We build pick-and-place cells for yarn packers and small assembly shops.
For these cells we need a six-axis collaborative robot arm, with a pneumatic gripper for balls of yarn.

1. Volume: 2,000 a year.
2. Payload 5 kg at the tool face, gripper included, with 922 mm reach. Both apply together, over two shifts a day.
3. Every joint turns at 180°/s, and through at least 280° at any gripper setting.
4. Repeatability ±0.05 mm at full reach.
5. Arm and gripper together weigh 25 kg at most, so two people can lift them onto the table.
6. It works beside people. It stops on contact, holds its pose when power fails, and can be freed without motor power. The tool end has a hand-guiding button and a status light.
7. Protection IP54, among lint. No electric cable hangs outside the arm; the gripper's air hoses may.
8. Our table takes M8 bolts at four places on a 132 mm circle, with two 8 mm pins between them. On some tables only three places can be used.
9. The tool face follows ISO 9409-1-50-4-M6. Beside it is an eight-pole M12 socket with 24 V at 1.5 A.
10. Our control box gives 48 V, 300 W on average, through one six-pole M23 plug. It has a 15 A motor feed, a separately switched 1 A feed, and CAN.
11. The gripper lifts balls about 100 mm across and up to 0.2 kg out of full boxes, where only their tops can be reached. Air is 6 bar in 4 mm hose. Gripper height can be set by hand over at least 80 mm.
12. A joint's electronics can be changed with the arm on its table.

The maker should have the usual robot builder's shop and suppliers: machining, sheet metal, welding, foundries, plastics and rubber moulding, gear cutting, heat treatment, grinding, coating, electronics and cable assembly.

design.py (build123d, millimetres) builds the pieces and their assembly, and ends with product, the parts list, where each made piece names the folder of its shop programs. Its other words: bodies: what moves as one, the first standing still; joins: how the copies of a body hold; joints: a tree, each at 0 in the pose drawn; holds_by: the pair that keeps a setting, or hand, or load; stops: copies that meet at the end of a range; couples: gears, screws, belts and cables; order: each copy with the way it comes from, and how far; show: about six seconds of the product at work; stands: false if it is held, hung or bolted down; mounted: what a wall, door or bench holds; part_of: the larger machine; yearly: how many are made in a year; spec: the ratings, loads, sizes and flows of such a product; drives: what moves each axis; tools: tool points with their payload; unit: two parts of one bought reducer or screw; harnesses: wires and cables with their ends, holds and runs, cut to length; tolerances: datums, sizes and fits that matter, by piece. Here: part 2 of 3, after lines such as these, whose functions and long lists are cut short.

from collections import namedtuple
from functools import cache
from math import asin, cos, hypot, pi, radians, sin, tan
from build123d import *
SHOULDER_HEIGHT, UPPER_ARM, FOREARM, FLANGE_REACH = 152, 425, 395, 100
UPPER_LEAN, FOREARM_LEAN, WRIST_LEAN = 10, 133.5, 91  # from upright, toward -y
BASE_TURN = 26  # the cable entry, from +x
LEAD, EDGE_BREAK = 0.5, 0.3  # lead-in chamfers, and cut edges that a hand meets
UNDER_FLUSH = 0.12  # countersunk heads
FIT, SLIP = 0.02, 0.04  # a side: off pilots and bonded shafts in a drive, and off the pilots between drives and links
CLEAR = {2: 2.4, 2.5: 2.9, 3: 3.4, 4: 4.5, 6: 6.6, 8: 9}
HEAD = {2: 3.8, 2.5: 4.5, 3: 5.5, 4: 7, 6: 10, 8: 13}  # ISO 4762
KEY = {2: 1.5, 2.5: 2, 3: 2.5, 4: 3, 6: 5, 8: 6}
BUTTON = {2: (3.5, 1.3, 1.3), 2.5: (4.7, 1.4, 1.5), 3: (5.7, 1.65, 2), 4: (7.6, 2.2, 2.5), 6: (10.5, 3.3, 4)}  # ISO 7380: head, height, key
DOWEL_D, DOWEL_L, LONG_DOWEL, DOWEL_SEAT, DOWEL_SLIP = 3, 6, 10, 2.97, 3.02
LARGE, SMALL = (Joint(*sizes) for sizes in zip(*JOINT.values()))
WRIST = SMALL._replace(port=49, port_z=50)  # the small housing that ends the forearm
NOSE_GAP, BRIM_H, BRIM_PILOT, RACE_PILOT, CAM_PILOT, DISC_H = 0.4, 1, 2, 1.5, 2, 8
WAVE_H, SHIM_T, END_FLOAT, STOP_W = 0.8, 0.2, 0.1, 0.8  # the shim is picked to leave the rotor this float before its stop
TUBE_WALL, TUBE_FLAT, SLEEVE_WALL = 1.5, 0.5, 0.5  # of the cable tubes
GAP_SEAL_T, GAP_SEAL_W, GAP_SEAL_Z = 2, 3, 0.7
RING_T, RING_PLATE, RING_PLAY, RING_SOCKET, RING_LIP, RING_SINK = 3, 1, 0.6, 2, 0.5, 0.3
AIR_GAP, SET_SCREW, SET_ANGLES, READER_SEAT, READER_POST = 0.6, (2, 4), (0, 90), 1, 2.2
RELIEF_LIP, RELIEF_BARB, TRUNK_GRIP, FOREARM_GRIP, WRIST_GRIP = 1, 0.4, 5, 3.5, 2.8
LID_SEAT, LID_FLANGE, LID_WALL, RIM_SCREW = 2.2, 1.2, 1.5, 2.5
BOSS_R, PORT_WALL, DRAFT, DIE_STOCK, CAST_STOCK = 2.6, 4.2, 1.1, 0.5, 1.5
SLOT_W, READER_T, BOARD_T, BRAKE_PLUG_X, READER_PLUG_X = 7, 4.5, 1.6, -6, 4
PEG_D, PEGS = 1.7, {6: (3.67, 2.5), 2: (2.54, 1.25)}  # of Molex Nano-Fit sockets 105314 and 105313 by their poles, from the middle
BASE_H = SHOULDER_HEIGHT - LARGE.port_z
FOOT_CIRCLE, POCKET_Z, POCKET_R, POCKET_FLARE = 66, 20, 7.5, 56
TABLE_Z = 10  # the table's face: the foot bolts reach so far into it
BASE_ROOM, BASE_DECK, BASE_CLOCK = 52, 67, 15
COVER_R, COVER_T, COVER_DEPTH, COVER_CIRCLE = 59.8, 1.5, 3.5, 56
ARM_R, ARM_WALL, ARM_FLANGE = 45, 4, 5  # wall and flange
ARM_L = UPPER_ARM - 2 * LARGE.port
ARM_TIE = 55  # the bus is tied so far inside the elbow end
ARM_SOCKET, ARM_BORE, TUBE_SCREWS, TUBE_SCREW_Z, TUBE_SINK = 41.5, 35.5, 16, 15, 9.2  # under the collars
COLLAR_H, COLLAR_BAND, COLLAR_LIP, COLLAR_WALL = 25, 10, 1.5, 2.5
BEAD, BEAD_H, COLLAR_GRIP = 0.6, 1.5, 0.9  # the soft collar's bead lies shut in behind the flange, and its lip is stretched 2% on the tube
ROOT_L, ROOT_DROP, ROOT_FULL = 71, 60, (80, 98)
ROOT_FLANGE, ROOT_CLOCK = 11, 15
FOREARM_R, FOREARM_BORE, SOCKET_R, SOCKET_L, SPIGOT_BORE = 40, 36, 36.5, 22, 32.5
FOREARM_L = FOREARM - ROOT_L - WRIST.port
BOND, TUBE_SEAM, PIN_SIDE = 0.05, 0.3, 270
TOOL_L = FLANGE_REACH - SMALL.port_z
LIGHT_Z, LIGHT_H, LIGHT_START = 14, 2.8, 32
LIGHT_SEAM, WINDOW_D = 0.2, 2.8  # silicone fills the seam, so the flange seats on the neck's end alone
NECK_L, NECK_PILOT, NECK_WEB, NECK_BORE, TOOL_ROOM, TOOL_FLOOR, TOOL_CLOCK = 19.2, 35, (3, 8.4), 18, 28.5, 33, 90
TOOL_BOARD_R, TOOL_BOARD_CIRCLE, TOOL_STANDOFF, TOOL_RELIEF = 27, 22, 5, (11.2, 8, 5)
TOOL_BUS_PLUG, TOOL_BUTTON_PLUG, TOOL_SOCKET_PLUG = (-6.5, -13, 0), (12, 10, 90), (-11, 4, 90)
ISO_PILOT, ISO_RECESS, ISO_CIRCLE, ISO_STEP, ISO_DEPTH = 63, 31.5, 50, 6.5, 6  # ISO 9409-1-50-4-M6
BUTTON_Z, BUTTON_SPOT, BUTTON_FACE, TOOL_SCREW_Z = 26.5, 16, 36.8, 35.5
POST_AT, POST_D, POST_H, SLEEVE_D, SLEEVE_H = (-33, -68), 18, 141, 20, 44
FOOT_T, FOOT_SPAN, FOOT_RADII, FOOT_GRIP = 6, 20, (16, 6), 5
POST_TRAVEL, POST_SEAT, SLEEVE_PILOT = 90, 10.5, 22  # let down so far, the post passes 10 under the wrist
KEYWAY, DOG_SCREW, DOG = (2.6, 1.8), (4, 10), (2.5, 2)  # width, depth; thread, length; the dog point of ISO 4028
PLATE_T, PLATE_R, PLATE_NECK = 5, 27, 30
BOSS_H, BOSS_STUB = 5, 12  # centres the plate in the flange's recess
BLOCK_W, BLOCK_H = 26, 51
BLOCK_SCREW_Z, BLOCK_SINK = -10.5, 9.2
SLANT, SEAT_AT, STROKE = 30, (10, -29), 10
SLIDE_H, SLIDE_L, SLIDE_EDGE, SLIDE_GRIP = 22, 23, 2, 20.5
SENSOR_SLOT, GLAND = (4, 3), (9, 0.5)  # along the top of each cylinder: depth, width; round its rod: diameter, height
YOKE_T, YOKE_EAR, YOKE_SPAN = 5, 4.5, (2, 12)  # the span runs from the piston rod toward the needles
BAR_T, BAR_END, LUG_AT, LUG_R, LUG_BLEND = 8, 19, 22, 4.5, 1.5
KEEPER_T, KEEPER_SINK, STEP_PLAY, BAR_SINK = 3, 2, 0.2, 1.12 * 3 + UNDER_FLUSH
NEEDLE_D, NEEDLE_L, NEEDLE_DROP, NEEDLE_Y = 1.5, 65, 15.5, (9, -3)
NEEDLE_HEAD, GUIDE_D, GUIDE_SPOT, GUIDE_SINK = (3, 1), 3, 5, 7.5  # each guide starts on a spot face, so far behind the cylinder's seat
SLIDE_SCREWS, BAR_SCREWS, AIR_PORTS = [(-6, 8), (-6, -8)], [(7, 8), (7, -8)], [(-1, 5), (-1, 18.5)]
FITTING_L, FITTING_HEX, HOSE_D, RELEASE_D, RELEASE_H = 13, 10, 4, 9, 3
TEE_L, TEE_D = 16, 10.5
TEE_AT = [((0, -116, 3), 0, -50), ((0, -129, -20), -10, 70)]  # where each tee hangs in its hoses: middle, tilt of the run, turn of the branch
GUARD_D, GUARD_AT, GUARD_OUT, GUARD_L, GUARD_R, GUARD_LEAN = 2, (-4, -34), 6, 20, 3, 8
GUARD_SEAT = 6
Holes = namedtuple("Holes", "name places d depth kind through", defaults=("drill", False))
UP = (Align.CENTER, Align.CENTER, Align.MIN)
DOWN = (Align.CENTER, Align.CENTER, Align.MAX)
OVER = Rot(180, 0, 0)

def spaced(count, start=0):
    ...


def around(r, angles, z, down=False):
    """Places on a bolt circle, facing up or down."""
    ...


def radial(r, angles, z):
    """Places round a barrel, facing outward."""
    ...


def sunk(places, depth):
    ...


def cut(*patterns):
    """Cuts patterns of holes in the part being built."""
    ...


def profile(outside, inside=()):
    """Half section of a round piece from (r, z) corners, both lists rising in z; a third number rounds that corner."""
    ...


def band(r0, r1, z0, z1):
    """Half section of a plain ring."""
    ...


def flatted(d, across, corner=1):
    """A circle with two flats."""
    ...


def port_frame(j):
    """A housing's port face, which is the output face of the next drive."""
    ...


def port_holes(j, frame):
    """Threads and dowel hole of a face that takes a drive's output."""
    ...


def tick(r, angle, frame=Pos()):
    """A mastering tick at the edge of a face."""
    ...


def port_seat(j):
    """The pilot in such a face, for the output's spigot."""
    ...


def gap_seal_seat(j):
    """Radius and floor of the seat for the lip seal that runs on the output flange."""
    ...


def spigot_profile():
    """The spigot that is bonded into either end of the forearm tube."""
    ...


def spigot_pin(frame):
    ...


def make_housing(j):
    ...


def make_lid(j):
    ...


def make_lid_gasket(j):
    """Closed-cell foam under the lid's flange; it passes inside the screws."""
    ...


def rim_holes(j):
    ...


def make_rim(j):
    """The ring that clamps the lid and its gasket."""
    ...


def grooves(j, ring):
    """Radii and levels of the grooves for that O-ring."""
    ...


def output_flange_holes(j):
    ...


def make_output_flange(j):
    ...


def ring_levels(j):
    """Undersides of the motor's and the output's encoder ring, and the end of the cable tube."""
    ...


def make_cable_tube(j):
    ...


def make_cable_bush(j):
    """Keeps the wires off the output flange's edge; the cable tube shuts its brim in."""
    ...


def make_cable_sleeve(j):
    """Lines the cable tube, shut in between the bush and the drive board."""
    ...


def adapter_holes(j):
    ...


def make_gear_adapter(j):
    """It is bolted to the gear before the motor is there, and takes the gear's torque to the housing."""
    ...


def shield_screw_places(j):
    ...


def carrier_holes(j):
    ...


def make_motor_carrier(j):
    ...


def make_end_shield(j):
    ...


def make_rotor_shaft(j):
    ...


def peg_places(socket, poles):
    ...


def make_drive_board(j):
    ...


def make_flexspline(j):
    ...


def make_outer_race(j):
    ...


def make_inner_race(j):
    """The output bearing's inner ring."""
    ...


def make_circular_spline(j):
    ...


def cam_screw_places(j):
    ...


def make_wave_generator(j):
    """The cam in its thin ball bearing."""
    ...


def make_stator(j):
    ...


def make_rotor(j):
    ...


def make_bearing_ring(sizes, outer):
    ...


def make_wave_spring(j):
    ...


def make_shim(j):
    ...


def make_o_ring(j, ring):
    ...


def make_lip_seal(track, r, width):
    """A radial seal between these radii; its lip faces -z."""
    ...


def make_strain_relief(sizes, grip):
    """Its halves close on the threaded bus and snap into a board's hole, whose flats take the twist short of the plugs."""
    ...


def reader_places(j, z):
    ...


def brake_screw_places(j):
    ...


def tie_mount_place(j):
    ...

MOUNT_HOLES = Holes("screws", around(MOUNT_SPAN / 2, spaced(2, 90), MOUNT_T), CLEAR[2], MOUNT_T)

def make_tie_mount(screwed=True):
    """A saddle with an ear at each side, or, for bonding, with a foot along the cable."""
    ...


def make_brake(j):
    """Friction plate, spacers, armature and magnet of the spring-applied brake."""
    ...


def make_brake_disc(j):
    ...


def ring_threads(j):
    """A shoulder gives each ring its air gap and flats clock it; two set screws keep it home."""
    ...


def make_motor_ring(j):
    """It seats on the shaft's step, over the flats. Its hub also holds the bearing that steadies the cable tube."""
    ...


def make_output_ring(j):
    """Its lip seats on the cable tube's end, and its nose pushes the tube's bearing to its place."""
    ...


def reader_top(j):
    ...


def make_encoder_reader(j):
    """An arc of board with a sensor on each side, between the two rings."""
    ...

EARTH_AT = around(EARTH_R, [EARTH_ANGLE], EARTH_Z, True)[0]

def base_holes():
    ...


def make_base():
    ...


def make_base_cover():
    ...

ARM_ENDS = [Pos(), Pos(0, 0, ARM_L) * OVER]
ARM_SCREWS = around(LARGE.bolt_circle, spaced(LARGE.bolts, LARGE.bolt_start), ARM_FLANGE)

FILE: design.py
TUBE_HOLES = Holes("tube screws", [end * p for end in ARM_ENDS for p in radial(ARM_R, spaced(TUBE_SCREWS), TUBE_SCREW_Z)], CLEAR[4], ARM_WALL, through=True)


def arm_flange_profile():
    j, pilot, spigot, top = LARGE, LARGE.spigot_r - SLIP, ARM_SOCKET - FIT, ARM_FLANGE + SOCKET_L
    outside = [
        (pilot - LEAD, -j.spigot_h), (pilot, LEAD - j.spigot_h), (pilot, 0), (j.flange_r - BEAD, 0), (j.flange_r - BEAD, BEAD_H),
        (j.flange_r, BEAD_H), (j.flange_r, ARM_FLANGE), (spigot, ARM_FLANGE), (spigot, top - 1), (spigot - 1, top),
    ]
    return outside, [(ARM_BORE + 1, -j.spigot_h), (ARM_BORE, 1 - j.spigot_h), (ARM_BORE, top - 1), (ARM_BORE + 1, top)]


def arm_flange_holes():
    return [*[h._replace(depth=ARM_FLANGE) for h in output_flange_holes(LARGE)[:2]], Holes("tube threads", radial(ARM_SOCKET, spaced(TUBE_SCREWS), TUBE_SCREW_Z), 4, ARM_SOCKET - ARM_BORE + 0.5, "tap", True)]


@cache
def make_arm_flange():
    """It is bolted to a housing's port first; the tube then slides onto its spigot, and is screwed from the side."""
    with BuildPart() as flange:
        revolve(profile(*arm_flange_profile()), Axis.Z)
        cut(*arm_flange_holes())
    return flange.part


def arm_tube_profile():
    floor = ARM_FLANGE + SOCKET_L + 0.5
    outside = [(ARM_R - LEAD, ARM_FLANGE), (ARM_R, ARM_FLANGE + LEAD)]
    inside = [(ARM_SOCKET + LEAD, ARM_FLANGE), (ARM_SOCKET, ARM_FLANGE + LEAD), (ARM_SOCKET, floor), (ARM_R - ARM_WALL, floor)]
    return [end + [(r, ARM_L - z) for r, z in end[::-1]] for end in (outside, inside)]


@cache
def make_upper_arm_tube():
    with BuildPart() as tube:
        revolve(profile(*arm_tube_profile()), Axis.Z)
        with Locations(*sunk(TUBE_HOLES.places, TUBE_SINK / 2)):
            Cone(0, TUBE_SINK / 2 + 1, TUBE_SINK / 2 + 1, align=UP, mode=Mode.SUBTRACT)
        cut(TUBE_HOLES)
    return tube.part


def collar_profile():
    r, grip = LARGE.radius, LARGE.flange_r
    return [(r, 0), (r - 0.2, COLLAR_BAND, 4), (ARM_R + COLLAR_LIP, COLLAR_H)], [(grip + 0.1, 0), (grip - BEAD, 0.9), (grip - BEAD, BEAD_H), (grip + 0.1, BEAD_H), (grip - 0.1, COLLAR_BAND - 0.3), (ARM_R, COLLAR_H - COLLAR_WALL), (ARM_R - COLLAR_GRIP, COLLAR_H)]


@cache
def make_collar():
    with BuildPart() as collar:
        revolve(profile(*collar_profile()), Axis.Z)
    return collar.part


ROOT_SPOUT = Plane((ROOT_L, 0, -ROOT_DROP), x_dir=(0, 0, 1), z_dir=(1, 0, 0)).location
ROOT_MARK = tick(LARGE.radius, 0)


@cache
def root_skin(wall=0):
    """The forearm's root: a full bend from the elbow's output face to the tube; with wall, the room in it."""
    r, tube = LARGE.radius - wall, FOREARM_R - wall
    low, high = -ROOT_DROP - tube, tube - ROOT_DROP
    back = [(-r, 0), (-r, 0.6 * wall - ROOT_FULL[0]), (ROOT_L - ROOT_FULL[1] + 0.6 * wall, low), (ROOT_L, low)]
    throat = [(r, 0), (r, 0.7 * high), (r + 3, high), (ROOT_L, high)]
    flanks = [
        Face.make_bezier_surface([[(a[0], 0, a[1]), (a[0], side * w, a[1]), (b[0], side * w, b[1]), (b[0], 0, b[1])] for a, b, w in zip(back, throat, (r, r, tube + 1, tube))], [[1, 1 / 3, 1 / 3, 1]] * 4)
        for side in (2, -2)
    ]  # each row is half an ellipse
    edges = ShapeList(edge for flank in flanks for edge in flank.edges())
    return Solid(Shell([*flanks, *(Face(Wire(edges.sort_by(axis)[-2:])) for axis in (Axis.Z, Axis.X))]))


@cache
def root_room(reach=5):
    j, inside = LARGE, root_skin(ARM_WALL)
    with BuildPart() as room:
        add(inside)
        split(bisect_by=Plane.XY.offset(-ROOT_FLANGE), keep=Keep.BOTTOM)
        split(bisect_by=Plane.YZ.offset(ROOT_L - 5), keep=Keep.BOTTOM)
        revolve(band(0, j.spigot_r - CAST_STOCK, -ROOT_FLANGE - 1, reach), Axis.Z)
        with Locations(ROOT_SPOUT * Pos(0, 0, -6)):
            Cylinder(SPIGOT_BORE, 6 + SOCKET_L + reach, align=UP)
    return room.part


@cache
def make_forearm_root():
    skin, room = root_skin(), root_room()
    with BuildPart() as root:
        add(skin)
        revolve(ROOT_SPOUT * profile(spigot_profile()), Axis(ROOT_SPOUT))
        add(room, mode=Mode.SUBTRACT)
        revolve(profile(port_seat(LARGE)), Axis.Z, mode=Mode.SUBTRACT)
        for face, r in ((Pos(), LARGE.radius), (ROOT_SPOUT, FOREARM_R)):  # both faced ends have their edge broken
            revolve(face * profile([(r + 1, -1 - EDGE_BREAK), (r + 1, 1)], [(r - EDGE_BREAK - 1, 1)]), Axis(face), mode=Mode.SUBTRACT)
        cut(*port_holes(LARGE, Rot(0, 0, ROOT_CLOCK)), spigot_pin(ROOT_SPOUT), ROOT_MARK)
    return root.part


def forearm_profile():
    z0, z1, socket = TUBE_SEAM, FOREARM_L - TUBE_SEAM, SOCKET_L + 0.5
    inside = [(SOCKET_R + LEAD, 0), (SOCKET_R, LEAD), (SOCKET_R, socket), (FOREARM_BORE, socket)]
    return [(FOREARM_R - z0, 0), (FOREARM_R, z0), (SMALL.radius, z1), (SMALL.radius - z0, FOREARM_L)], inside + [(r, FOREARM_L - z) for r, z in inside[::-1]]


def forearm_holes():
    places = radial(FOREARM_R, [PIN_SIDE], SOCKET_L / 2) + radial(SMALL.radius + 0.1, [PIN_SIDE], FOREARM_L - SOCKET_L / 2)
    return Holes("clocking pins", places, DOWEL_SEAT, 4, "ream", True)


@cache
def make_forearm_tube():
    with BuildPart() as tube:
        revolve(profile(*forearm_profile()), Axis.Z)
        cut(forearm_holes())
    return tube.part


# ================================================================ tool end
def neck_profile():
    """Its spigot carries the light ring, and beyond that centres the flange."""
    j, pilot = SMALL, NECK_PILOT - FIT
    outside = [(pilot - 0.3, -NECK_L), (pilot, 0.3 - NECK_L), (pilot, -LIGHT_Z), (j.radius, -LIGHT_Z), (j.radius, -0.3), (j.radius - 0.3, 0)]
    inside = [(TOOL_ROOM, -NECK_L), (TOOL_ROOM, -NECK_WEB[1]), (NECK_BORE, -NECK_WEB[1]), (NECK_BORE, -NECK_WEB[0]), (j.spigot_r, -NECK_WEB[0]), (j.spigot_r, -LEAD), (j.spigot_r + LEAD, 0)]
    return outside, inside


def neck_holes():
    return [
        Holes("flange threads", around(SMALL.bolt_circle, spaced(8, 22.5), -NECK_L, True), 3, 9.7, "tap"),
        Holes("board threads", around(TOOL_BOARD_CIRCLE, (54.5, 144.5, 279.5), -NECK_WEB[1], True), SMALL.fixing, NECK_WEB[1] - NECK_WEB[0], "tap", True),
        Holes("flange dowel", around(SMALL.bolt_circle, [TOOL_CLOCK], -NECK_L, True), DOWEL_SEAT, DOWEL_L / 2, "ream"),
        Holes("a window for each light", radial(NECK_PILOT, spaced(8, LIGHT_START), -LIGHT_Z - (LIGHT_H + LIGHT_SEAM) / 2), WINDOW_D, NECK_PILOT - TOOL_ROOM + LEAD, through=True),
        tick(SMALL.radius, 0),
    ]


@cache
def make_tool_neck():
    with BuildPart() as neck:
        revolve(profile(*neck_profile()), Axis.Z)
        cut(*neck_holes(), *port_holes(SMALL, Pos()))
    return neck.part


@cache
def make_light_ring():
    with BuildPart() as ring:
        revolve(band(NECK_PILOT + 0.1, SMALL.radius, 0, LIGHT_H), Axis.Z)
    return ring.part


def tool_flange_profile():
    r, pilot, top, step = SMALL.radius, ISO_PILOT / 2 - 0.01, -LIGHT_Z - LIGHT_H - LIGHT_SEAM, ISO_STEP - TOOL_L
    outside = [(pilot - LEAD, -TOOL_L), (pilot, LEAD - TOOL_L), (pilot, step), (r - 1, step), (r, step + 1), (r, top - EDGE_BREAK), (r - EDGE_BREAK, top)]
    recess = [(ISO_RECESS / 2 + LEAD, -TOOL_L), (ISO_RECESS / 2, LEAD - TOOL_L), (ISO_RECESS / 2, ISO_DEPTH - TOOL_L), (0, ISO_DEPTH - TOOL_L)]
    room = [(0, -TOOL_FLOOR), (TOOL_ROOM, -TOOL_FLOOR), (TOOL_ROOM, -NECK_L), (NECK_PILOT, -NECK_L), (NECK_PILOT, top - 0.2), (NECK_PILOT + 0.2, top)]
    return outside, recess + room


def tool_flange_holes():
    screws, sides = around(SMALL.bolt_circle, spaced(8, 22.5), -TOOL_L, True), radial(BUTTON_FACE, spaced(2), -BUTTON_Z)
    return dict(
        pockets=Holes("screw pockets", screws, HEAD[3] + 0.5, TOOL_L - TOOL_SCREW_Z, "flat"),
        screws=Holes("flange screws", sunk(screws, TOOL_L - TOOL_SCREW_Z), CLEAR[3], TOOL_SCREW_Z - NECK_L, through=True),
        tool=Holes("tool threads", around(ISO_CIRCLE / 2, spaced(4, 45), -TOOL_L, True), 6, 8.5, "tap"),
        pin=Holes("tool pin hole", around(ISO_CIRCLE / 2, [0], -TOOL_L, True), 6, 6, "ream"),
        dowel=Holes("neck dowel", around(SMALL.bolt_circle, [TOOL_CLOCK], -NECK_L), DOWEL_SLIP, DOWEL_L / 2 + LEAD, "ream"),  # ties the pin hole to J6's zero
        spots=Holes("button and socket faces", sunk(sides, -3), BUTTON_SPOT, 3, "flat"),
        sides=Holes("button and socket threads", sides, 12, 10, "tap", True),
    )


@cache
def make_tool_flange():
    with BuildPart() as flange:
        revolve(profile(*tool_flange_profile()), Axis.Z)
        cut(*tool_flange_holes().values())
    return flange.part


@cache
def make_tool_board():
    """It is fitted parts down."""
    hole = flatted(*TOOL_RELIEF[:2])
    with BuildPart() as board:
        with BuildSketch():
            Circle(TOOL_BOARD_R)
            add(hole, mode=Mode.SUBTRACT)
            with Locations(*[(p.position.X, -p.position.Y) for p in neck_holes()[1].places]):
                Circle(SMALL.fixing / 2 + 0.1, mode=Mode.SUBTRACT)
            with Locations(*peg_places(TOOL_BUS_PLUG, 6)):
                Circle(PEG_D / 2, mode=Mode.SUBTRACT)
        extrude(amount=BOARD_T)
    return board.part


@cache
def make_button():
    with BuildPart() as button:
        revolve(profile([(5, -14), (5, -9), (6, -9), (6, 0), (7, 0), (7, 0.8), (6, 1.8), (4.5, 1.8), (4.5, 0.8), (4, 0.8), (4, 2)]), Axis.Z)
    return button.part


@cache
def make_socket(thread, barrel, nut, height):
    """A screwed-in round socket: M12 to IEC 61076-2-101, or M23."""
    with BuildPart() as socket:
        revolve(profile([(thread / 2, -11), (thread / 2, 0), (barrel / 2, 0.5), (barrel / 2, height), (barrel / 2 - 1.2, height), (barrel / 2 - 1.2, 5)]), Axis.Z)
        with BuildSketch():
            RegularPolygon(nut / 2, 6, major_radius=False)
        extrude(amount=4)
    return socket.part


# ================================================================ gripper
# A cylinder's z runs from its seat in the block, outward and up; its x points to the needles.
SEATS = [Rot(0, 0, a) * Pos(SEAT_AT[0], 0, SEAT_AT[1]) * Rot(0, 90 - SLANT, 0) for a in spaced(2)]
GUARD = Pos(GUARD_AT[0], -BLOCK_W / 2, GUARD_AT[1]) * Rot(90, 0, 0)
YOKE_Z, KEEPER_Z = SLIDE_L + GLAND[1] + STROKE, BAR_T - KEEPER_SINK


def plate_holes():
    post = Pos(*POST_AT)
    return dict(
        flange=Holes("flange screws", around(ISO_CIRCLE / 2, spaced(4, 45), 0), CLEAR[6], PLATE_T, through=True),
        pin=Holes("flange pin", around(ISO_CIRCLE / 2, [180], 0), 6.03, PLATE_T, "ream", True),
        boss=Holes("centring boss", [Pos()], BOSS_STUB, PLATE_T, "ream", True),
        sleeve=Holes("post sleeve", [post], SLEEVE_PILOT, PLATE_T, through=True),
        foot=Holes("post threads", [post * p for p in around(FOOT_SPAN, spaced(2, 90), 0)], 4, PLATE_T, "tap", True),
    )


def belt_outline(r0, r1, far):
    """Two circles, the second at far, and the tangents between them."""
    far = Vector(far)
    turn = 90 - asin((r0 - r1) / far.length) * 180 / pi
    along, (left, right) = far.normalized(), (far.normalized().rotate(Axis.Z, a) for a in (turn, -turn))
    edges = [Edge.make_three_point_arc(left * r0, along * -r0, right * r0), Edge.make_line(right * r0, far + right * r1)]
    edges += [Edge.make_three_point_arc(far + right * r1, far + along * r1, far + left * r1), Edge.make_line(far + left * r1, left * r0)]
    return Face(Wire(edges))


@cache
def make_gripper_plate():
    with BuildPart() as plate:
        with BuildSketch() as outline:
            Circle(ISO_PILOT / 2)
            with Locations(POST_AT):
                Circle(PLATE_R)
            SlotCenterPoint(Vector(POST_AT) / 2, POST_AT, PLATE_NECK)
            fillet(outline.vertices().sort_by_distance(Vector(POST_AT) / 2)[:4], 6)
        extrude(amount=-PLATE_T)
        cut(*plate_holes().values())
    return plate.part


def boss_profile():
    stub, pilot, foot = BOSS_STUB / 2 + FIT, ISO_RECESS / 2 - FIT, 0.5 - PLATE_T
    return [(stub - 0.3, foot), (stub, foot + 0.8), (stub, 0), (pilot, 0), (pilot, BOSS_H - LEAD), (pilot - LEAD, BOSS_H)]


@cache
def make_centring_boss():
    with BuildPart() as boss:
        revolve(profile(boss_profile()), Axis.Z)
    return boss.part


def foot_holes():
    screws = around(FOOT_SPAN, spaced(2, 90), FOOT_T)
    return dict(
        sleeve=Holes("sleeve's seat", [Pos(0, 0, FOOT_T)], SLEEVE_D, FOOT_T, "ream", True),
        heads=Holes("screw heads", screws, BUTTON[4][0] + 0.4, FOOT_T - FOOT_GRIP, "flat"),
        screws=Holes("foot screws", screws, CLEAR[4], FOOT_T, through=True),
        lock=Holes("set screw", radial(FOOT_RADII[0], [0], FOOT_T / 2), DOG_SCREW[0], FOOT_RADII[0] - SLEEVE_D / 2 + LEAD, "tap", True),
    )


def foot_outline():
    with BuildSketch(mode=Mode.PRIVATE) as oval:
        for side in (1, -1):
            add(belt_outline(*FOOT_RADII, (0, side * FOOT_SPAN)))
    return oval.sketch


@cache
def make_post_foot():
    outline = foot_outline()
    with BuildPart() as foot:
        extrude(outline, FOOT_T, dir=(0, 0, 1))
        cut(*foot_holes().values())
    return foot.part


def post_sleeve_profile():
    r, pilot, bore, end = SLEEVE_D / 2 - FIT, SLEEVE_PILOT / 2 - SLIP, POST_D / 2, LEAD - PLATE_T
    outside = [(pilot - LEAD, end), (pilot, end + LEAD), (pilot, 0), (r, 0), (r, SLEEVE_H - LEAD), (r - LEAD, SLEEVE_H)]
    return outside, [(bore + LEAD, end), (bore, end + LEAD), (bore, SLEEVE_H)]


SLEEVE_HOLE = Holes("set screw", radial(SLEEVE_D / 2, [0], FOOT_T / 2), CLEAR[4], 2, through=True)


@cache
def make_post_sleeve():
    """It is bonded in the foot, centres that in the plate, and guides the post."""
    with BuildPart() as sleeve:
        revolve(profile(*post_sleeve_profile()), Axis.Z)
        cut(SLEEVE_HOLE)
    return sleeve.part


def post_profile():
    r, end = POST_D / 2 - SLIP, -PLATE_T - POST_SEAT
    return [(r - LEAD, end), (r, end + LEAD), (r, POST_H - 1), (r - 1, POST_H)]


POST_THREAD = Holes("block screw", radial(POST_D / 2, [90], BLOCK_SCREW_Z), 4, 8, "tap")
KEYWAY_FLOOR = POST_D / 2 - KEYWAY[1]


@cache
def make_post():
    """The needle head hangs on it, and is set to height by hand. A set screw locks it; that screw's dog in the keyway clocks it and ends its travel."""
    with BuildPart() as post:
        revolve(profile(post_profile()), Axis.Z)
        with BuildSketch(Plane.YZ.offset(KEYWAY_FLOOR)):
            with Locations((0, (FOOT_T + POST_TRAVEL) / 2 - (KEYWAY[0] - DOG[0]) / 2)):
                SlotCenterToCenter(POST_TRAVEL, KEYWAY[0], rotation=90)
        extrude(amount=KEYWAY[1], mode=Mode.SUBTRACT)
        cut(POST_THREAD)
    return post.part


def block_holes():
    guides = [seat * Pos(NEEDLE_DROP, y) for seat in SEATS for y in NEEDLE_Y]
    return dict(
        post=Holes("post's seat", [Pos(0, 0, -PLATE_T)], POST_D, POST_SEAT, "flat"),
        screw=Holes("block screw", radial(BLOCK_W / 2, [90], BLOCK_SCREW_Z), CLEAR[4], (BLOCK_W - POST_D) / 2 + LEAD, through=True),
        seats=Holes("cylinder threads", [seat * Pos(*p) for seat in SEATS for p in SLIDE_SCREWS], 3, 5.5, "tap"),
        spots=Holes("spot faces", guides, GUIDE_SPOT, GUIDE_SINK, "flat"),
        guides=Holes("needle guides", sunk(guides, GUIDE_SINK), GUIDE_D, 23, through=True),
        guard=Holes("guard seat", [GUARD], GUARD_D + 0.1, GUARD_SEAT + LEAD),
    )


@cache
def make_gripper_block():
    with BuildPart() as block:
        with Locations((0, 0, -PLATE_T)):
            Box(BLOCK_W, BLOCK_W, BLOCK_H, align=DOWN)
        with Locations(*SEATS):
            Box(SLIDE_H + 2 * STEP_PLAY, 2 * BLOCK_W, SLIDE_L, align=UP, mode=Mode.SUBTRACT)
        cut(*block_holes().values())
        revolve(profile([(POST_D / 2, -PLATE_T - LEAD), (POST_D / 2 + LEAD, -PLATE_T)]), Axis.Z, mode=Mode.SUBTRACT)
        with Locations(*block_holes()["screw"].places):
            Cone(0, BLOCK_SINK / 2, BLOCK_SINK / 2, align=DOWN, mode=Mode.SUBTRACT)
    return block.part


@cache
def make_yarn_guard():
    """A bent wire on the hoses' side of the block, which keeps loose yarn off the fittings."""
    lean = radians(GUARD_LEAN)
    with BuildPart() as guard:
        with BuildLine(Plane.YZ):
            FilletPolyline((0, -GUARD_SEAT), (0, GUARD_OUT), (-GUARD_L * cos(lean), GUARD_OUT - GUARD_L * sin(lean)), radius=GUARD_R)
        with BuildSketch(Plane.XY.offset(-GUARD_SEAT)):
            Circle(GUARD_D / 2)
        sweep()
    return guard.part


def air_ports(side):
    return [Pos(x, side * BLOCK_W / 2, z) * Rot(-90 * side, 0, 0) for x, z in AIR_PORTS]


AIR_THREADS = Holes("air ports", air_ports(1) + air_ports(-1), 5, 4, "tap", True)
YOKE_THREADS = Holes("bar threads", [Pos(*p, YOKE_Z + YOKE_T) for p in BAR_SCREWS], 3, YOKE_T, "tap", True)
RODS = [(0, 0, 2.5), (7.5, 4, 1.5), (7.5, -4, 1.5)]  # piston rod and guide rods: x, y, radius


@cache
def make_cylinder_body():
    with BuildPart() as body:
        Box(SLIDE_H, BLOCK_W, SLIDE_L, align=UP)
        chamfer(body.edges().filter_by(Axis.Z), SLIDE_EDGE)
        with BuildSketch():
            with Locations((-SLIDE_H / 2, 0)):
                SlotOverall(2 * SENSOR_SLOT[0], SENSOR_SLOT[1])
        extrude(amount=SLIDE_L, mode=Mode.SUBTRACT)
        revolve(band(0, GLAND[0] / 2, SLIDE_L, SLIDE_L + GLAND[1]), Axis.Z)
        revolve(band(GLAND[0] / 2, GLAND[0] / 2 + 1, SLIDE_L - 1, SLIDE_L), Axis.Z, mode=Mode.SUBTRACT)
        screws, spare = ([Pos(side * x, y, SLIDE_L) for x, y in SLIDE_SCREWS] for side in (1, -1))
        cut(Holes("screws", screws + spare, CLEAR[3], SLIDE_L), Holes("heads", screws, 6.5, SLIDE_L - SLIDE_GRIP), AIR_THREADS)
        cut(*[Holes("rod", [Pos(x, y, SLIDE_L + GLAND[1])], 2 * r + 0.1, SLIDE_L - 2) for x, y, r in RODS])
    return body.part


def eared(x0, x1, ear, r):
    """A bar as wide as the cylinder, from x0 to x1, with a round ear at x = ear."""
    with BuildSketch(mode=Mode.PRIVATE) as shape:
        with Locations(((x0 + x1) / 2, 0)):
            RectangleRounded(x1 - x0, BLOCK_W, 1)
        with Locations((ear, 0)):
            Circle(r)
        fillet(shape.vertices().sort_by_distance((ear, 0, 0)).filter_by(lambda v: 0.1 < abs(v.Y) < r)[:2], LUG_BLEND)
    return shape.sketch


@cache
def make_cylinder_yoke():
    """The end plate on its three rods; a socket screw in its ear holds the piston rod."""
    outline, top = eared(*YOKE_SPAN, 0, YOKE_EAR), YOKE_Z + YOKE_T
    with BuildPart() as yoke:
        extrude(Pos(0, 0, YOKE_Z) * outline, YOKE_T)
        for x, y, r in RODS:
            with Locations((x, y, YOKE_Z)):
                Cylinder(r, SLIDE_L - 3, align=DOWN)
        revolve(band(HEAD[3] / 2, HEAD[3] / 2 + LEAD, top - 3, top), Axis.Z, mode=Mode.SUBTRACT)
        with BuildSketch(Plane.XY.offset(top)):
            RegularPolygon(KEY[3] / 2, 6, major_radius=False)
        extrude(amount=-1.5, mode=Mode.SUBTRACT)
        cut(YOKE_THREADS)
    return yoke.part


def bar_holes():
    needles = [Pos(NEEDLE_DROP, y, KEEPER_Z) for y in NEEDLE_Y]
    return dict(
        screws=Holes("bar screws", [Pos(*p, BAR_T) for p in BAR_SCREWS], CLEAR[3], BAR_T - YOKE_T, through=True),
        heads=Holes("needle heads", needles, NEEDLE_HEAD[0] + 0.2, NEEDLE_HEAD[1] + 0.05, "flat"),
        needles=Holes("needle seats", needles, NEEDLE_D + 0.1, KEEPER_Z, through=True),
        keeper=Holes("keeper thread", [Pos(LUG_AT, 0, KEEPER_Z)], 4, KEEPER_Z, "tap", True),
    )


def bar_outline():
    return eared(YOKE_SPAN[0], BAR_END, LUG_AT, LUG_R)


@cache
def make_needle_bar():
    """Its inner step hooks under the cylinder's end plate; the outer one takes the keeper, and stops it from turning."""
    outline, holes = bar_outline(), bar_holes()
    with BuildPart() as bar:
        extrude(outline, BAR_T)
        Box(2 * (YOKE_SPAN[1] + STEP_PLAY), 2 * BLOCK_W, YOKE_T, align=UP, mode=Mode.SUBTRACT)
        with Locations((YOKE_SPAN[1], 0, KEEPER_Z)):
            Box(BAR_END, 2 * BLOCK_W, KEEPER_SINK, align=(Align.MIN, Align.CENTER, Align.MIN), mode=Mode.SUBTRACT)
        cut(*holes.values())
        with Locations(*holes["screws"].places):
            Cone(0, BAR_SINK, BAR_SINK, align=DOWN, mode=Mode.SUBTRACT)
    return bar.part


@cache
def make_needle_keeper():
    """It shuts the needles' heads in; one screw in its lug frees them for a change."""
    outline = eared(YOKE_SPAN[1] + STEP_PLAY, BAR_END, LUG_AT, LUG_R)
    with BuildPart() as keeper:
        extrude(outline, KEEPER_T)
        cut(Holes("screw", [Pos(LUG_AT, 0, KEEPER_T)], CLEAR[4], KEEPER_T))
    return keeper.part


@cache
def make_needle():
    r, (head, height) = NEEDLE_D / 2, NEEDLE_HEAD
    with BuildPart() as needle:
        revolve(profile([(0.1, -NEEDLE_L), (r, 5 - NEEDLE_L), (r, 0), (head / 2, 0), (head / 2, height)]), Axis.Z)
    return needle.part


def push_in_bore(mouth):
    """The socket of a push-in fitting for 4 mm hose, to ISO 14743: airway, hose's seat, and room for the release ring."""
    hose, sleeve = HOSE_D / 2 + 0.05, HOSE_D / 2 + 1
    return [(1, mouth - 11), (hose, mouth - 11), (hose, mouth - 3), (sleeve, mouth - 3), (sleeve, mouth)]


@cache
def make_air_fitting():
    r = FITTING_HEX / 2 - 0.1
    with BuildPart() as fitting:
        with BuildSketch(Plane.XY.offset(1)):
            RegularPolygon(FITTING_HEX / 2, 6, major_radius=False)
        extrude(amount=FITTING_L / 2)
        revolve(profile([(2.5, -3.5), (2.5, 0), (4, 0), (4, 1), (r, 1), (r, FITTING_L - LEAD), (r - LEAD, FITTING_L)]), Axis.Z)
        revolve(profile([(1, -3.5), *push_in_bore(FITTING_L)]), Axis.Z, mode=Mode.SUBTRACT)
    return fitting.part


TEE_PORTS = [Rot(0, 90, 0), Rot(0, -90, 0), Pos()]  # the run's two ends, and the branch


@cache
def make_air_tee():
    r = TEE_D / 2
    outside, inside = profile([(r - 2, 0), (r - 2, r), (r - LEAD, r + 1.5), (r - LEAD, TEE_L - 5), (r, TEE_L - 4.5), (r, TEE_L)]), profile([(1, 0), *push_in_bore(TEE_L)])
    with BuildPart() as tee:
        Box(TEE_D - 2, TEE_D - 2, TEE_D - 2)
        fillet(tee.edges(), 1)
        for half, mode in ((outside, Mode.ADD), (inside, Mode.SUBTRACT)):
            for port in TEE_PORTS:
                revolve(port * half, Axis(port), mode=mode)
    return tee.part

@cache
def make_release_ring():
    """Pressed in, it lets the hose go."""
    (bore, floor), (sleeve, _) = push_in_bore(0)[2:4]
    with BuildPart() as ring:
        revolve(profile([(sleeve, floor), (sleeve, 1), (RELEASE_D / 2, 1), (RELEASE_D / 2, RELEASE_H, 0.8)], [(bore, floor), (bore, RELEASE_H)]), Axis.Z)
    return ring.part


# ================================================================ fasteners
@cache
def make_screw(standard, d, length):
    if standard == "ISO4762":
        head, top, key = [(d / 2, 0), (HEAD[d] / 2, 0), (HEAD[d] / 2, 0.9 * d), (0.45 * HEAD[d], d)], d, KEY[d]
    elif standard in ("ISO4026", "ISO4028"):
        head, top, key = [(d / 2, 0)], 0, d / 2
    elif standard == "ISO7380":
        across, top, key = BUTTON[d]
        head = [(d / 2, 0), (across / 2, 0), (across / 2, 0.2 * top), (0.4 * across, 0.65 * top), (0.25 * across, top)]
    else:
        head, top, key = [(d / 2, -0.62 * d), (1.12 * d, 0)], 0, BUTTON[d][2]
    tip = [(DOG[0] / 2, 0), (DOG[0] / 2, DOG[1]), (d / 2, DOG[1] + LEAD)] if standard == "ISO4028" else [(0.38 * d, 0), (d / 2, 0.12 * d)]
    with BuildPart() as screw:
        revolve(profile([*((r, z - length) for r, z in tip), *head]), Axis.Z)
        with BuildSketch(Plane.XY.offset(top)):
            RegularPolygon(key / 2, 6, major_radius=False)
        extrude(amount=-0.45 * d, mode=Mode.SUBTRACT)
    return screw.part


@cache
def make_dowel(d=DOWEL_D, length=DOWEL_L):
    with BuildPart() as dowel:
        Cylinder(d / 2, length, align=UP)
        chamfer(dowel.edges().filter_by(GeomType.CIRCLE), 0.3)
    return dowel.part


STUD_L = 4.5


@cache
def make_standoff(d, length):
    with BuildPart() as standoff:
        with BuildSketch():
            RegularPolygon(d - 0.25, 6, major_radius=False, rotation=30)
        extrude(amount=length)
        Cylinder(d / 2, STUD_L, align=DOWN)
        cut(Holes("thread", [Pos(0, 0, length)], d, min(6, length - 0.5)))
    return standoff.part


# ================================================================ frames
def leaning(angle):
    return Vector(0, -sin(radians(angle)), cos(radians(angle)))


def frame(origin, x, z):
    return Plane(origin, x_dir=x, z_dir=z).location


def point(place, x=0, y=0, z=0):
    return [round(v, 4) for v in (place * Pos(x, y, z)).position]


def way(place, x=0, y=0, z=1):
    return [round(v, 6) for v in (place * Pos(x, y, z)).position - place.position]


ACROSS = Vector(1, 0, 0)
UPPER, FORE, HAND = leaning(UPPER_LEAN), leaning(FOREARM_LEAN), leaning(WRIST_LEAN)
SHOULDER = Vector(LARGE.port, 0, TABLE_Z + SHOULDER_HEIGHT)
ELBOW = SHOULDER + UPPER * UPPER_ARM
WRIST_1 = ELBOW + FORE * FOREARM + ACROSS * (WRIST.port_z - ROOT_DROP)
WRIST_2 = WRIST_1 + ACROSS * SMALL.port + HAND * SMALL.port_z
WRIST_3 = WRIST_2 + HAND * SMALL.port - leaning(WRIST_LEAN - 90) * SMALL.port_z

BASE, ROOT = Pos(0, 0, TABLE_Z) * Rot(0, 0, BASE_TURN), frame(ELBOW, FORE, ACROSS)
SIZE = {1: LARGE, 2: LARGE, 3: LARGE, 4: SMALL, 5: SMALL, 6: SMALL}
HOUSING = {
    1: Pos(0, 0, TABLE_Z + BASE_H),
    2: frame(SHOULDER, UPPER, ACROSS),
    3: frame(ELBOW, -UPPER, ACROSS),
    4: frame(WRIST_1, -FORE, -ACROSS),
    5: frame(WRIST_2, -ACROSS, -HAND),
    6: frame(WRIST_3, -HAND, leaning(WRIST_LEAN - 90)),
}
TOOL = frame(WRIST_3, -ACROSS, leaning(WRIST_LEAN - 90))
OUTPUT = {
    1: BASE * Pos(0, 0, BASE_H) * Rot(0, 0, BASE_CLOCK),
    2: HOUSING[1] * port_frame(LARGE),
    3: ROOT * Rot(0, 0, ROOT_CLOCK),
    4: HOUSING[5] * port_frame(SMALL),
    5: HOUSING[6] * port_frame(SMALL),
    6: TOOL,
}
ARM, TUBE = HOUSING[2] * port_frame(LARGE), ROOT * ROOT_SPOUT
ARM_MOUNT = ARM * Pos(ARM_R - ARM_WALL - 0.1, 0, ARM_L - ARM_TIE) * Rot(0, -90, 0)
TOOL_BOARD = TOOL * Pos(0, 0, -NECK_WEB[1] - TOOL_STANDOFF) * OVER
PLATE = TOOL * Pos(0, 0, -TOOL_L) * Rot(0, 0, 180)
BLOCK = PLATE * Pos(*POST_AT)
BLOCK_SCREW, POST_LOCK = (BLOCK * p for p in (*sunk(block_holes()["screw"].places, UNDER_FLUSH), *radial(KEYWAY_FLOOR + DOG_SCREW[1], [0], FOOT_T / 2)))
CYLINDERS = [BLOCK * seat for seat in SEATS]
BARS = [place * Pos(0, 0, YOKE_Z) for place in CYLINDERS]
FITTINGS, PORT_PLUGS = ([place * p for place, side in zip(CYLINDERS, sides) for p in air_ports(side)] for sides in ((-1, 1), (1, -1)))
TEES = [BLOCK * Pos(*middle) * Rot(0, tilt, 0) * Rot(turn, 0, 0) for middle, tilt, turn in TEE_AT]
FITTING_MOUTHS, TEE_MOUTHS = sunk(FITTINGS, -FITTING_L), [tee * p for tee in TEES for p in sunk(TEE_PORTS, -TEE_L)]
INLET, BASE_MOUNT = BASE * base_holes()["inlet"].places[0], BASE * Pos(8, 0, COVER_DEPTH)
BUTTON_AT, SOCKET_AT = (TOOL * p for p in tool_flange_holes()["sides"].places)


@cache
def joint_screws(j):
    """Standard, thread and length of each kind of screw in a joint."""
    return {
        "keeper screw": ("ISO4762", j.keeper, j.keeper_length),
        "cam screw": ("ISO4762", j.keeper, j.cam_screw[0]),
        "gear screw": ("ISO4762", j.bolt, j.gear_screw[0]),
        "carrier screw": ("ISO10642", j.keeper, 8),
        "shield screw": ("ISO10642", j.fixing, 8),
        "brake screw": ("ISO4762", j.fixing, 12),
        "reader screw": ("ISO4762", 2, 10),
        "tie mount screw": ("ISO4762", 2, 5),
        "motor ring screw": ("ISO4026", *SET_SCREW),
        "output ring screw": ("ISO4026", *SET_SCREW),
        "output screw": ("ISO4762", j.bolt, j.race_z + j.bolt_grip),
        "mounting screw": ("ISO4762", j.bolt, 4 * j.bolt),
        "board screw": ("ISO4762", j.fixing, 6),
        "rim screw": ("ISO7380", RIM_SCREW, 8),
    }


@cache
def joint_layout(j):
    """Each piece of a joint: what it turns with, and the places of its copies."""
    here, steady, board = [Pos()], ring_levels(j)[0] + RING_T, j.brake_z + j.standoff

    def level(z):
        return [Pos(0, 0, z)]

    def in_grooves(ring):
        return [Pos(0, 0, (z0 + z1) / 2) for _, _, z0, z1 in grooves(j, ring)]

    return {
        "output flange": ("output", here),
        "cable bush": ("output", [OVER]),
        "cable tube": ("output", here),
        "cable sleeve": ("output", here),
        "flexspline": ("output", here),
        "outer race": ("output", here),
        "brim O-ring": ("output", in_grooves("brim O-ring")),
        "keeper screw": ("output", around(j.bolt_circle, spaced(2, j.keeper_start), j.keeper + 0.3, True)),
        "output screw": ("output", around(j.bolt_circle, spaced(j.bolts, j.bolt_start), j.race_z)),
        "output dowel": ("output", around(j.bolt_circle, [j.clock_angle], -DOWEL_L / 2)),
        "output encoder ring": ("output", here),
        "output ring screw": ("output", sunk(ring_threads(j)[1].places, TUBE_FLAT)),
        "tube bearing inner": ("output", level(steady)),
        "wave generator": ("rotor", here),
        "rotor shaft": ("rotor", here),
        "cam screw": ("rotor", cam_screw_places(j)),
        "front bearing inner": ("rotor", level(j.wall_z - j.front_bearing[2])),
        "rotor": ("rotor", here),
        "rear bearing inner": ("rotor", level(j.shield[0])),
        "brake disc": ("rotor", here),
        "motor encoder ring": ("rotor", here),
        "motor ring screw": ("rotor", sunk(ring_threads(j)[0].places, j.ring_r - j.ring_bore - SET_SCREW[1])),
        "tube bearing outer": ("rotor", level(steady)),
        "inner seal": ("rotor", level(j.gear_z + CAM_PILOT)),
        "gap seal": ("housing", level(GAP_SEAL_Z)),
        "inner race": ("housing", here),
        "circular spline": ("housing", here),
        "spline O-ring": ("housing", in_grooves("spline O-ring")),
        "gear adapter": ("housing", here),
        "carrier O-ring": ("housing", in_grooves("carrier O-ring")),
        "motor carrier": ("housing", here),
        "carrier screw": ("housing", sunk(carrier_holes(j)["adapter"].places, UNDER_FLUSH)),
        "shaft seal": ("housing", level(j.gear_z)),
        "carrier dowel": ("housing", around(j.mount_circle, j.dowel_angles, j.web[0] + DOWEL_L / 2 - LONG_DOWEL)),
        "gear screw": ("housing", adapter_holes(j)["gear"].places),
        "front bearing outer": ("housing", level(j.wall_z - j.front_bearing[2])),
        "stator": ("housing", here),
        "rear bearing outer": ("housing", level(j.shield[0])),
        "shim": ("housing", level(j.shield[0] + j.rear_bearing[2])),
        "wave spring": ("housing", level(j.shield[0] + j.rear_bearing[2] + SHIM_T)),
        "end shield": ("housing", level(j.shield[0])),
        "shield screw": ("housing", shield_screw_places(j)),
        "brake": ("housing", here),
        "brake screw": ("housing", brake_screw_places(j)),
        "tie mount": ("housing", [tie_mount_place(j)]),
        "tie mount screw": ("housing", [tie_mount_place(j) * p for p in MOUNT_HOLES.places]),
        "encoder reader": ("housing", here),
        "reader screw": ("housing", reader_places(j, reader_top(j))),
        "standoff": ("housing", around(j.brake_circle, spaced(4, 45), j.brake_z)),
        "mounting screw": ("housing", around(j.mount_circle, j.mount_angles, j.web[1])),
        "drive board": ("housing", level(board)),
        "board screw": ("housing", around(j.brake_circle, spaced(4, 45), board + BOARD_T)),
        "lid gasket": ("housing", level(j.end - LID_SEAT)),
        "lid": ("housing", around(0, [45], j.end)),
        "rim": ("housing", level(j.end)),
        "rim screw": ("housing", around(j.rim_circle, spaced(4, 45), j.end + j.rim_h - rim_holes(j)[1].depth)),
    }


def fitted(j, piece, shape=None):
    """The copies of a piece in the three joints of its size; screws need no shape."""
    side, places = joint_layout(j)[piece]
    shape = make_screw(*joint_screws(j)[piece]) if shape is None else shape
    return [(OUTPUT if side == "output" else HOUSING)[n] * place * shape for n in SIZE if SIZE[n] is j for place in places]


def board_frame(n):
    return HOUSING[n] * joint_layout(SIZE[n])["drive board"][1][0]


if __name__ == "__main__":
    assembly = Compound(children=[
        BASE * make_base(),  # Base-1
        BASE * Pos(0, 0, COVER_DEPTH - COVER_T) * make_base_cover(),  # Base cover-1
        *[BASE * p * make_screw("ISO7380", 3, 8) for p in sunk(base_holes()["cover"].places, -COVER_T)],  # Cover screw
        BASE_MOUNT * make_tie_mount(screwed=False),  # Base tie mount-1
        INLET * make_socket(20, 23, 24, 26),  # Base socket-1
        BASE * EARTH_AT * Pos(0, 0, 0.8) * make_screw("ISO4762", 4, 8),  # Earth screw-1
        *[BASE * p * make_screw("ISO4762", 8, POCKET_Z + TABLE_Z) for p in around(FOOT_CIRCLE, (45, 135, 315), POCKET_Z)],  # Foot bolt
        *[HOUSING[n] * make_housing(LARGE) for n in (1, 2, 3)],  # Large housing
        HOUSING[4] * make_housing(WRIST),  # Forearm housing-1
        *[HOUSING[n] * make_housing(SMALL) for n in (5, 6)],  # Small housing
        ARM * make_upper_arm_tube(),  # Upper arm tube-1
        *[ARM * end * make_arm_flange() for end in ARM_ENDS],  # Arm flange
        *[ARM * p * make_screw("ISO10642", 4, 10) for p in sunk(TUBE_HOLES.places, UNDER_FLUSH)],  # Tube screw
        ARM_MOUNT * make_tie_mount(screwed=False),  # Arm tie mount-1
        *[ARM * end * make_collar() for end in ARM_ENDS],  # Collar
        *[ARM * end * p * make_screw("ISO4762", 4, 12) for end in ARM_ENDS for p in ARM_SCREWS],  # Arm screw
        *[ARM * end * Pos(LARGE.bolt_circle, 0, -DOWEL_L / 2) * make_dowel() for end in ARM_ENDS],  # Arm dowel
        ROOT * make_forearm_root(),  # Forearm root-1
        TUBE * make_forearm_tube(),  # Forearm tube-1
        *[TUBE * p * make_dowel() for p in sunk(forearm_holes().places, DOWEL_L + 0.3)],  # Forearm pin
        *fitted(LARGE, "output flange", make_output_flange(LARGE)),  # Large output flange
        *fitted(LARGE, "cable bush", make_cable_bush(LARGE)),  # Large cable bush
        *fitted(LARGE, "cable tube", make_cable_tube(LARGE)),  # Large cable tube
        *fitted(LARGE, "cable sleeve", make_cable_sleeve(LARGE)),  # Large cable sleeve
        *fitted(LARGE, "gap seal", make_lip_seal(LARGE.flange_r, gap_seal_seat(LARGE)[0], GAP_SEAL_W)),  # Large gap seal
        *fitted(LARGE, "flexspline", make_flexspline(LARGE)),  # Large flexspline
        *fitted(LARGE, "outer race", make_outer_race(LARGE)),  # Large outer race
        *fitted(LARGE, "inner race", make_inner_race(LARGE)),  # Large inner race
        *fitted(LARGE, "circular spline", make_circular_spline(LARGE)),  # Large circular spline
        *fitted(LARGE, "wave generator", make_wave_generator(LARGE)),  # Large wave generator
        *fitted(LARGE, "rotor shaft", make_rotor_shaft(LARGE)),  # Large rotor shaft
        *fitted(LARGE, "gear adapter", make_gear_adapter(LARGE)),  # Large gear adapter
        *fitted(LARGE, "motor carrier", make_motor_carrier(LARGE)),  # Large motor carrier
        *fitted(LARGE, "brim O-ring", make_o_ring(LARGE, "brim O-ring")),  # Large brim O-ring
        *fitted(LARGE, "spline O-ring", make_o_ring(LARGE, "spline O-ring")),  # Large spline O-ring
        *fitted(LARGE, "carrier O-ring", make_o_ring(LARGE, "carrier O-ring")),  # Large carrier O-ring
        *fitted(LARGE, "shaft seal", make_lip_seal(LARGE.collar_r, *LARGE.seal)),  # Large shaft seal
        *fitted(LARGE, "inner seal", make_lip_seal(LARGE.tube_r, *LARGE.inner_seal)),  # Large inner seal
        *fitted(LARGE, "front bearing inner", make_bearing_ring(LARGE.front_bearing, False)),  # Large front bearing inner
        *fitted(LARGE, "front bearing outer", make_bearing_ring(LARGE.front_bearing, True)),  # Large front bearing outer
        *fitted(LARGE, "stator", make_stator(LARGE)),  # Large stator
        *fitted(LARGE, "rotor", make_rotor(LARGE)),  # Large rotor
        *fitted(LARGE, "rear bearing inner", make_bearing_ring(LARGE.rear_bearing, False)),  # Large rear bearing inner
        *fitted(LARGE, "rear bearing outer", make_bearing_ring(LARGE.rear_bearing, True)),  # Large rear bearing outer
        *fitted(LARGE, "shim", make_shim(LARGE)),  # Large shim
        *fitted(LARGE, "wave spring", make_wave_spring(LARGE)),  # Large wave spring
        *fitted(LARGE, "end shield", make_end_shield(LARGE)),  # Large end shield
        *fitted(LARGE, "brake", make_brake(LARGE)),  # Large brake
        *fitted(LARGE, "brake disc", make_brake_disc(LARGE)),  # Large brake disc
        *fitted(LARGE, "motor encoder ring", make_motor_ring(LARGE)),  # Large motor encoder ring
        *fitted(LARGE, "output encoder ring", make_output_ring(LARGE)),  # Large output encoder ring
        *fitted(LARGE, "tube bearing inner", make_bearing_ring(LARGE.tube_bearing, False)),  # Large tube bearing inner
        *fitted(LARGE, "tube bearing outer", make_bearing_ring(LARGE.tube_bearing, True)),  # Large tube bearing outer
        *fitted(LARGE, "encoder reader", make_encoder_reader(LARGE)),  # Large encoder reader
        *fitted(LARGE, "standoff", make_standoff(LARGE.fixing, LARGE.standoff)),  # Large standoff
        *fitted(LARGE, "tie mount", make_tie_mount()),  # Large tie mount
        *fitted(LARGE, "drive board", make_drive_board(LARGE)),  # Large drive board
        *fitted(LARGE, "lid", make_lid(LARGE)),  # Large lid
        *fitted(LARGE, "lid gasket", make_lid_gasket(LARGE)),  # Large lid gasket
        *fitted(LARGE, "rim", make_rim(LARGE)),  # Large rim
        *fitted(LARGE, "output dowel", make_dowel()),  # Large output dowel
        *fitted(LARGE, "carrier dowel", make_dowel(length=LONG_DOWEL)),  # Large carrier dowel
        *fitted(LARGE, "keeper screw"),  # Large keeper screw
        *fitted(LARGE, "cam screw"),  # Large cam screw
        *fitted(LARGE, "gear screw"),  # Large gear screw
        *fitted(LARGE, "carrier screw"),  # Large carrier screw
        *fitted(LARGE, "shield screw"),  # Large shield screw
        *fitted(LARGE, "brake screw"),  # Large brake screw
        *fitted(LARGE, "reader screw"),  # Large reader screw
        *fitted(LARGE, "tie mount screw"),  # Large tie mount screw
        *fitted(LARGE, "motor ring screw"),  # Large motor ring screw
        *fitted(LARGE, "output ring screw"),  # Large output ring screw
        *fitted(LARGE, "output screw"),  # Large output screw
        *fitted(LARGE, "mounting screw"),  # Large mounting screw
        *fitted(LARGE, "board screw"),  # Large board screw
        *fitted(LARGE, "rim screw"),  # Large rim screw
        *fitted(SMALL, "output flange", make_output_flange(SMALL)),  # Small output flange
        *fitted(SMALL, "cable bush", make_cable_bush(SMALL)),  # Small cable bush
        *fitted(SMALL, "cable tube", make_cable_tube(SMALL)),  # Small cable tube
        *fitted(SMALL, "cable sleeve", make_cable_sleeve(SMALL)),  # Small cable sleeve
        *fitted(SMALL, "gap seal", make_lip_seal(SMALL.flange_r, gap_seal_seat(SMALL)[0], GAP_SEAL_W)),  # Small gap seal
        *fitted(SMALL, "flexspline", make_flexspline(SMALL)),  # Small flexspline
        *fitted(SMALL, "outer race", make_outer_race(SMALL)),  # Small outer race
        *fitted(SMALL, "inner race", make_inner_race(SMALL)),  # Small inner race
        *fitted(SMALL, "circular spline", make_circular_spline(SMALL)),  # Small circular spline
        *fitted(SMALL, "wave generator", make_wave_generator(SMALL)),  # Small wave generator
        *fitted(SMALL, "rotor shaft", make_rotor_shaft(SMALL)),  # Small rotor shaft
        *fitted(SMALL, "gear adapter", make_gear_adapter(SMALL)),  # Small gear adapter
        *fitted(SMALL, "motor carrier", make_motor_carrier(SMALL)),  # Small motor carrier
        *fitted(SMALL, "brim O-ring", make_o_ring(SMALL, "brim O-ring")),  # Small brim O-ring
        *fitted(SMALL, "spline O-ring", make_o_ring(SMALL, "spline O-ring")),  # Small spline O-ring
        *fitted(SMALL, "carrier O-ring", make_o_ring(SMALL, "carrier O-ring")),  # Small carrier O-ring
        *fitted(SMALL, "shaft seal", make_lip_seal(SMALL.collar_r, *SMALL.seal)),  # Small shaft seal
        *fitted(SMALL, "inner seal", make_lip_seal(SMALL.tube_r, *SMALL.inner_seal)),  # Small inner seal
        *fitted(SMALL, "front bearing inner", make_bearing_ring(SMALL.front_bearing, False)),  # Small front bearing inner
        *fitted(SMALL, "front bearing outer", make_bearing_ring(SMALL.front_bearing, True)),  # Small front bearing outer
        *fitted(SMALL, "stator", make_stator(SMALL)),  # Small stator
        *fitted(SMALL, "rotor", make_rotor(SMALL)),  # Small rotor
        *fitted(SMALL, "rear bearing inner", make_bearing_ring(SMALL.rear_bearing, False)),  # Small rear bearing inner
        *fitted(SMALL, "rear bearing outer", make_bearing_ring(SMALL.rear_bearing, True)),  # Small rear bearing outer
        *fitted(SMALL, "shim", make_shim(SMALL)),  # Small shim
        *fitted(SMALL, "wave spring", make_wave_spring(SMALL)),  # Small wave spring
        *fitted(SMALL, "end shield", make_end_shield(SMALL)),  # Small end shield
        *fitted(SMALL, "brake", make_brake(SMALL)),  # Small brake
        *fitted(SMALL, "brake disc", make_brake_disc(SMALL)),  # Small brake disc
        *fitted(SMALL, "motor encoder ring", make_motor_ring(SMALL)),  # Small motor encoder ring
        *fitted(SMALL, "output encoder ring", make_output_ring(SMALL)),  # Small output encoder ring
        *fitted(SMALL, "tube bearing inner", make_bearing_ring(SMALL.tube_bearing, False)),  # Small tube bearing inner
        *fitted(SMALL, "tube bearing outer", make_bearing_ring(SMALL.tube_bearing, True)),  # Small tube bearing outer
        *fitted(SMALL, "encoder reader", make_encoder_reader(SMALL)),  # Small encoder reader
        *fitted(SMALL, "standoff", make_standoff(SMALL.fixing, SMALL.standoff)),  # Small standoff
        *fitted(SMALL, "tie mount", make_tie_mount()),  # Small tie mount
        *fitted(SMALL, "drive board", make_drive_board(SMALL)),  # Small drive board
        *fitted(SMALL, "lid", make_lid(SMALL)),  # Small lid
        *fitted(SMALL, "lid gasket", make_lid_gasket(SMALL)),  # Small lid gasket
        *fitted(SMALL, "rim", make_rim(SMALL)),  # Small rim
        *fitted(SMALL, "output dowel", make_dowel()),  # Small output dowel
        *fitted(SMALL, "carrier dowel", make_dowel(length=LONG_DOWEL)),  # Small carrier dowel
        *fitted(SMALL, "keeper screw"),  # Small keeper screw
        *fitted(SMALL, "cam screw"),  # Small cam screw
        *fitted(SMALL, "gear screw"),  # Small gear screw
        *fitted(SMALL, "carrier screw"),  # Small carrier screw
        *fitted(SMALL, "shield screw"),  # Small shield screw
        *fitted(SMALL, "brake screw"),  # Small brake screw
        *fitted(SMALL, "reader screw"),  # Small reader screw
        *fitted(SMALL, "tie mount screw"),  # Small tie mount screw
        *fitted(SMALL, "motor ring screw"),  # Small motor ring screw
        *fitted(SMALL, "output ring screw"),  # Small output ring screw
        *fitted(SMALL, "output screw"),  # Small output screw
        *fitted(SMALL, "mounting screw"),  # Small mounting screw
        *fitted(SMALL, "board screw"),  # Small board screw
        *fitted(SMALL, "rim screw"),  # Small rim screw
        *[board_frame(n) * make_strain_relief(LARGE.relief, TRUNK_GRIP) for n in (1, 2)],  # Trunk strain relief
        board_frame(3) * make_strain_relief(LARGE.relief, FOREARM_GRIP),  # Elbow strain relief-1
        *[board_frame(n) * make_strain_relief(SMALL.relief, WRIST_GRIP) for n in (4, 5, 6)],  # Wrist strain relief
        TOOL_BOARD * make_strain_relief(TOOL_RELIEF, WRIST_GRIP),  # Tool strain relief-1
        TOOL * make_tool_neck(),  # Tool neck-1
        TOOL * Pos(0, 0, -LIGHT_Z - LIGHT_H) * make_light_ring(),  # Light ring-1
        TOOL * make_tool_flange(),  # Tool flange-1
        TOOL * sunk(tool_flange_holes()["dowel"].places, DOWEL_L / 2)[0] * make_dowel(),  # Tool flange dowel-1
        *[TOOL * p * make_screw("ISO4762", 3, 25) for p in tool_flange_holes()["screws"].places],  # Tool flange screw
        *[TOOL * p * make_standoff(SMALL.fixing, TOOL_STANDOFF) for p in neck_holes()[1].places],  # Tool standoff
        TOOL_BOARD * make_tool_board(),  # Tool board-1
        *[TOOL * p * make_screw("ISO4762", 2.5, 5) for p in sunk(neck_holes()[1].places, -TOOL_STANDOFF - BOARD_T)],  # Tool board screw
        BUTTON_AT * make_button(),  # Button-1
        SOCKET_AT * make_socket(12, 12, 13, 13),  # Tool socket-1
        PLATE * make_gripper_plate(),  # Gripper plate-1
        PLATE * make_centring_boss(),  # Centring boss-1
        PLATE * Pos(-ISO_CIRCLE / 2, 0, -PLATE_T) * make_dowel(6, 10),  # Gripper pin-1
        *[PLATE * p * OVER * make_screw("ISO7380", 6, 12) for p in sunk(plate_holes()["flange"].places, PLATE_T)],  # Gripper screw
        BLOCK * make_gripper_block(),  # Gripper block-1
        BLOCK_SCREW * make_screw("ISO10642", 4, 10),  # Block screw-1
        BLOCK * make_post_foot(),  # Post foot-1
        BLOCK * make_post_sleeve(),  # Post sleeve-1
        BLOCK * make_post(),  # Post-1
        POST_LOCK * make_screw("ISO4028", *DOG_SCREW),  # Post set screw-1
        *[PLATE * p * make_screw("ISO7380", 4, 10) for p in sunk(plate_holes()["foot"].places, -FOOT_GRIP)],  # Post screw
        *[place * make_cylinder_body() for place in CYLINDERS],  # Cylinder body
        *[place * make_cylinder_yoke() for place in CYLINDERS],  # Cylinder yoke
        *[place * Pos(*p, SLIDE_GRIP) * make_screw("ISO4762", 3, 25) for place in CYLINDERS for p in SLIDE_SCREWS],  # Cylinder screw
        *[place * make_needle_bar() for place in BARS],  # Needle bar
        *[place * p * make_needle() for place in BARS for p in sunk(bar_holes()["heads"].places, bar_holes()["heads"].depth)],  # Needle
        *[place * Pos(0, 0, KEEPER_Z) * make_needle_keeper() for place in BARS],  # Needle keeper
        *[place * Pos(LUG_AT, 0, KEEPER_Z + KEEPER_T) * make_screw("ISO7380", 4, 10) for place in BARS],  # Needle keeper screw
        *[place * p * make_screw("ISO10642", 3, 8) for place in BARS for p in sunk(bar_holes()["screws"].places, UNDER_FLUSH)],  # Bar screw
        BLOCK * GUARD * make_yarn_guard(),  # Yarn guard-1
        *[place * make_air_fitting() for place in FITTINGS],  # Air fitting
        *[place * make_release_ring() for place in FITTING_MOUTHS],  # Fitting release ring
        *[place * make_air_tee() for place in TEES],  # Air tee
        *[place * make_release_ring() for place in TEE_MOUTHS],  # Tee release ring
        *[place * make_screw("ISO4026", 5, 4) for place in PORT_PLUGS],  # Port plug
    ])


# ================================================================ product
GREY, CAST, DIE_CAST, BAR = "#b9babb paint", "aluminium A356", "aluminium A380", "aluminium 6061-T6"
LINKS = ["base", "shoulder", "upper arm", "forearm", "wrist 1", "wrist 2", "tool"]
HOUSINGS = {1: "Large housing-1", 2: "Large housing-2", 3: "Large housing-3", 4: "Forearm housing-1", 5: "Small housing-1", 6: "Small housing-2"}
MATES = {1: "Base-1", 2: HOUSINGS[1], 3: "Forearm root-1", 4: HOUSINGS[5], 5: HOUSINGS[6], 6: "Tool neck-1"}
LIMITS = {1: (-175, 175), 2: (-265, 85), 3: (-160, 160), 4: (-265, 85), 5: (-175, 175), 6: (-175, 175)}
# The controller holds these limits. J6 has its whole range once the gripper's post is let down.
FIRST = {6: {"after": {"post height": POST_TRAVEL}}}
GRIPPER_LIMITS = (-125, 85)  # J6's limit in the tool data for the raised post, which would meet the wrist at about -165 and 115 degrees
POSE = {1: 90 - BASE_TURN, 2: UPPER_LEAN - 90, 3: FOREARM_LEAN - UPPER_LEAN, 4: WRIST_LEAN - FOREARM_LEAN - 90, 5: -90, 6: 0}
MASTERING = {1: 0, 2: 0, 3: 0, 4: 0, 5: -90, 6: 90}  # with each pair of ticks in line, the encoders are set to these angles
AXES = {n: way(HOUSING[n], z=1 if n < 4 else -1) for n in SIZE}


def numbered(name, count, first=1):
    return [f"{name}-{first + k}" for k in range(count)]


def copies(n, *pieces):
    """Names of the copies of these pieces in joint n."""
    j = SIZE[n]
    counts = [len(joint_layout(j)[piece][1]) for piece in pieces]
    return [name for piece, count in zip(pieces, counts) for name in numbered(f"{j.name} {piece}", count, (n - 1) % 3 * count + 1)]
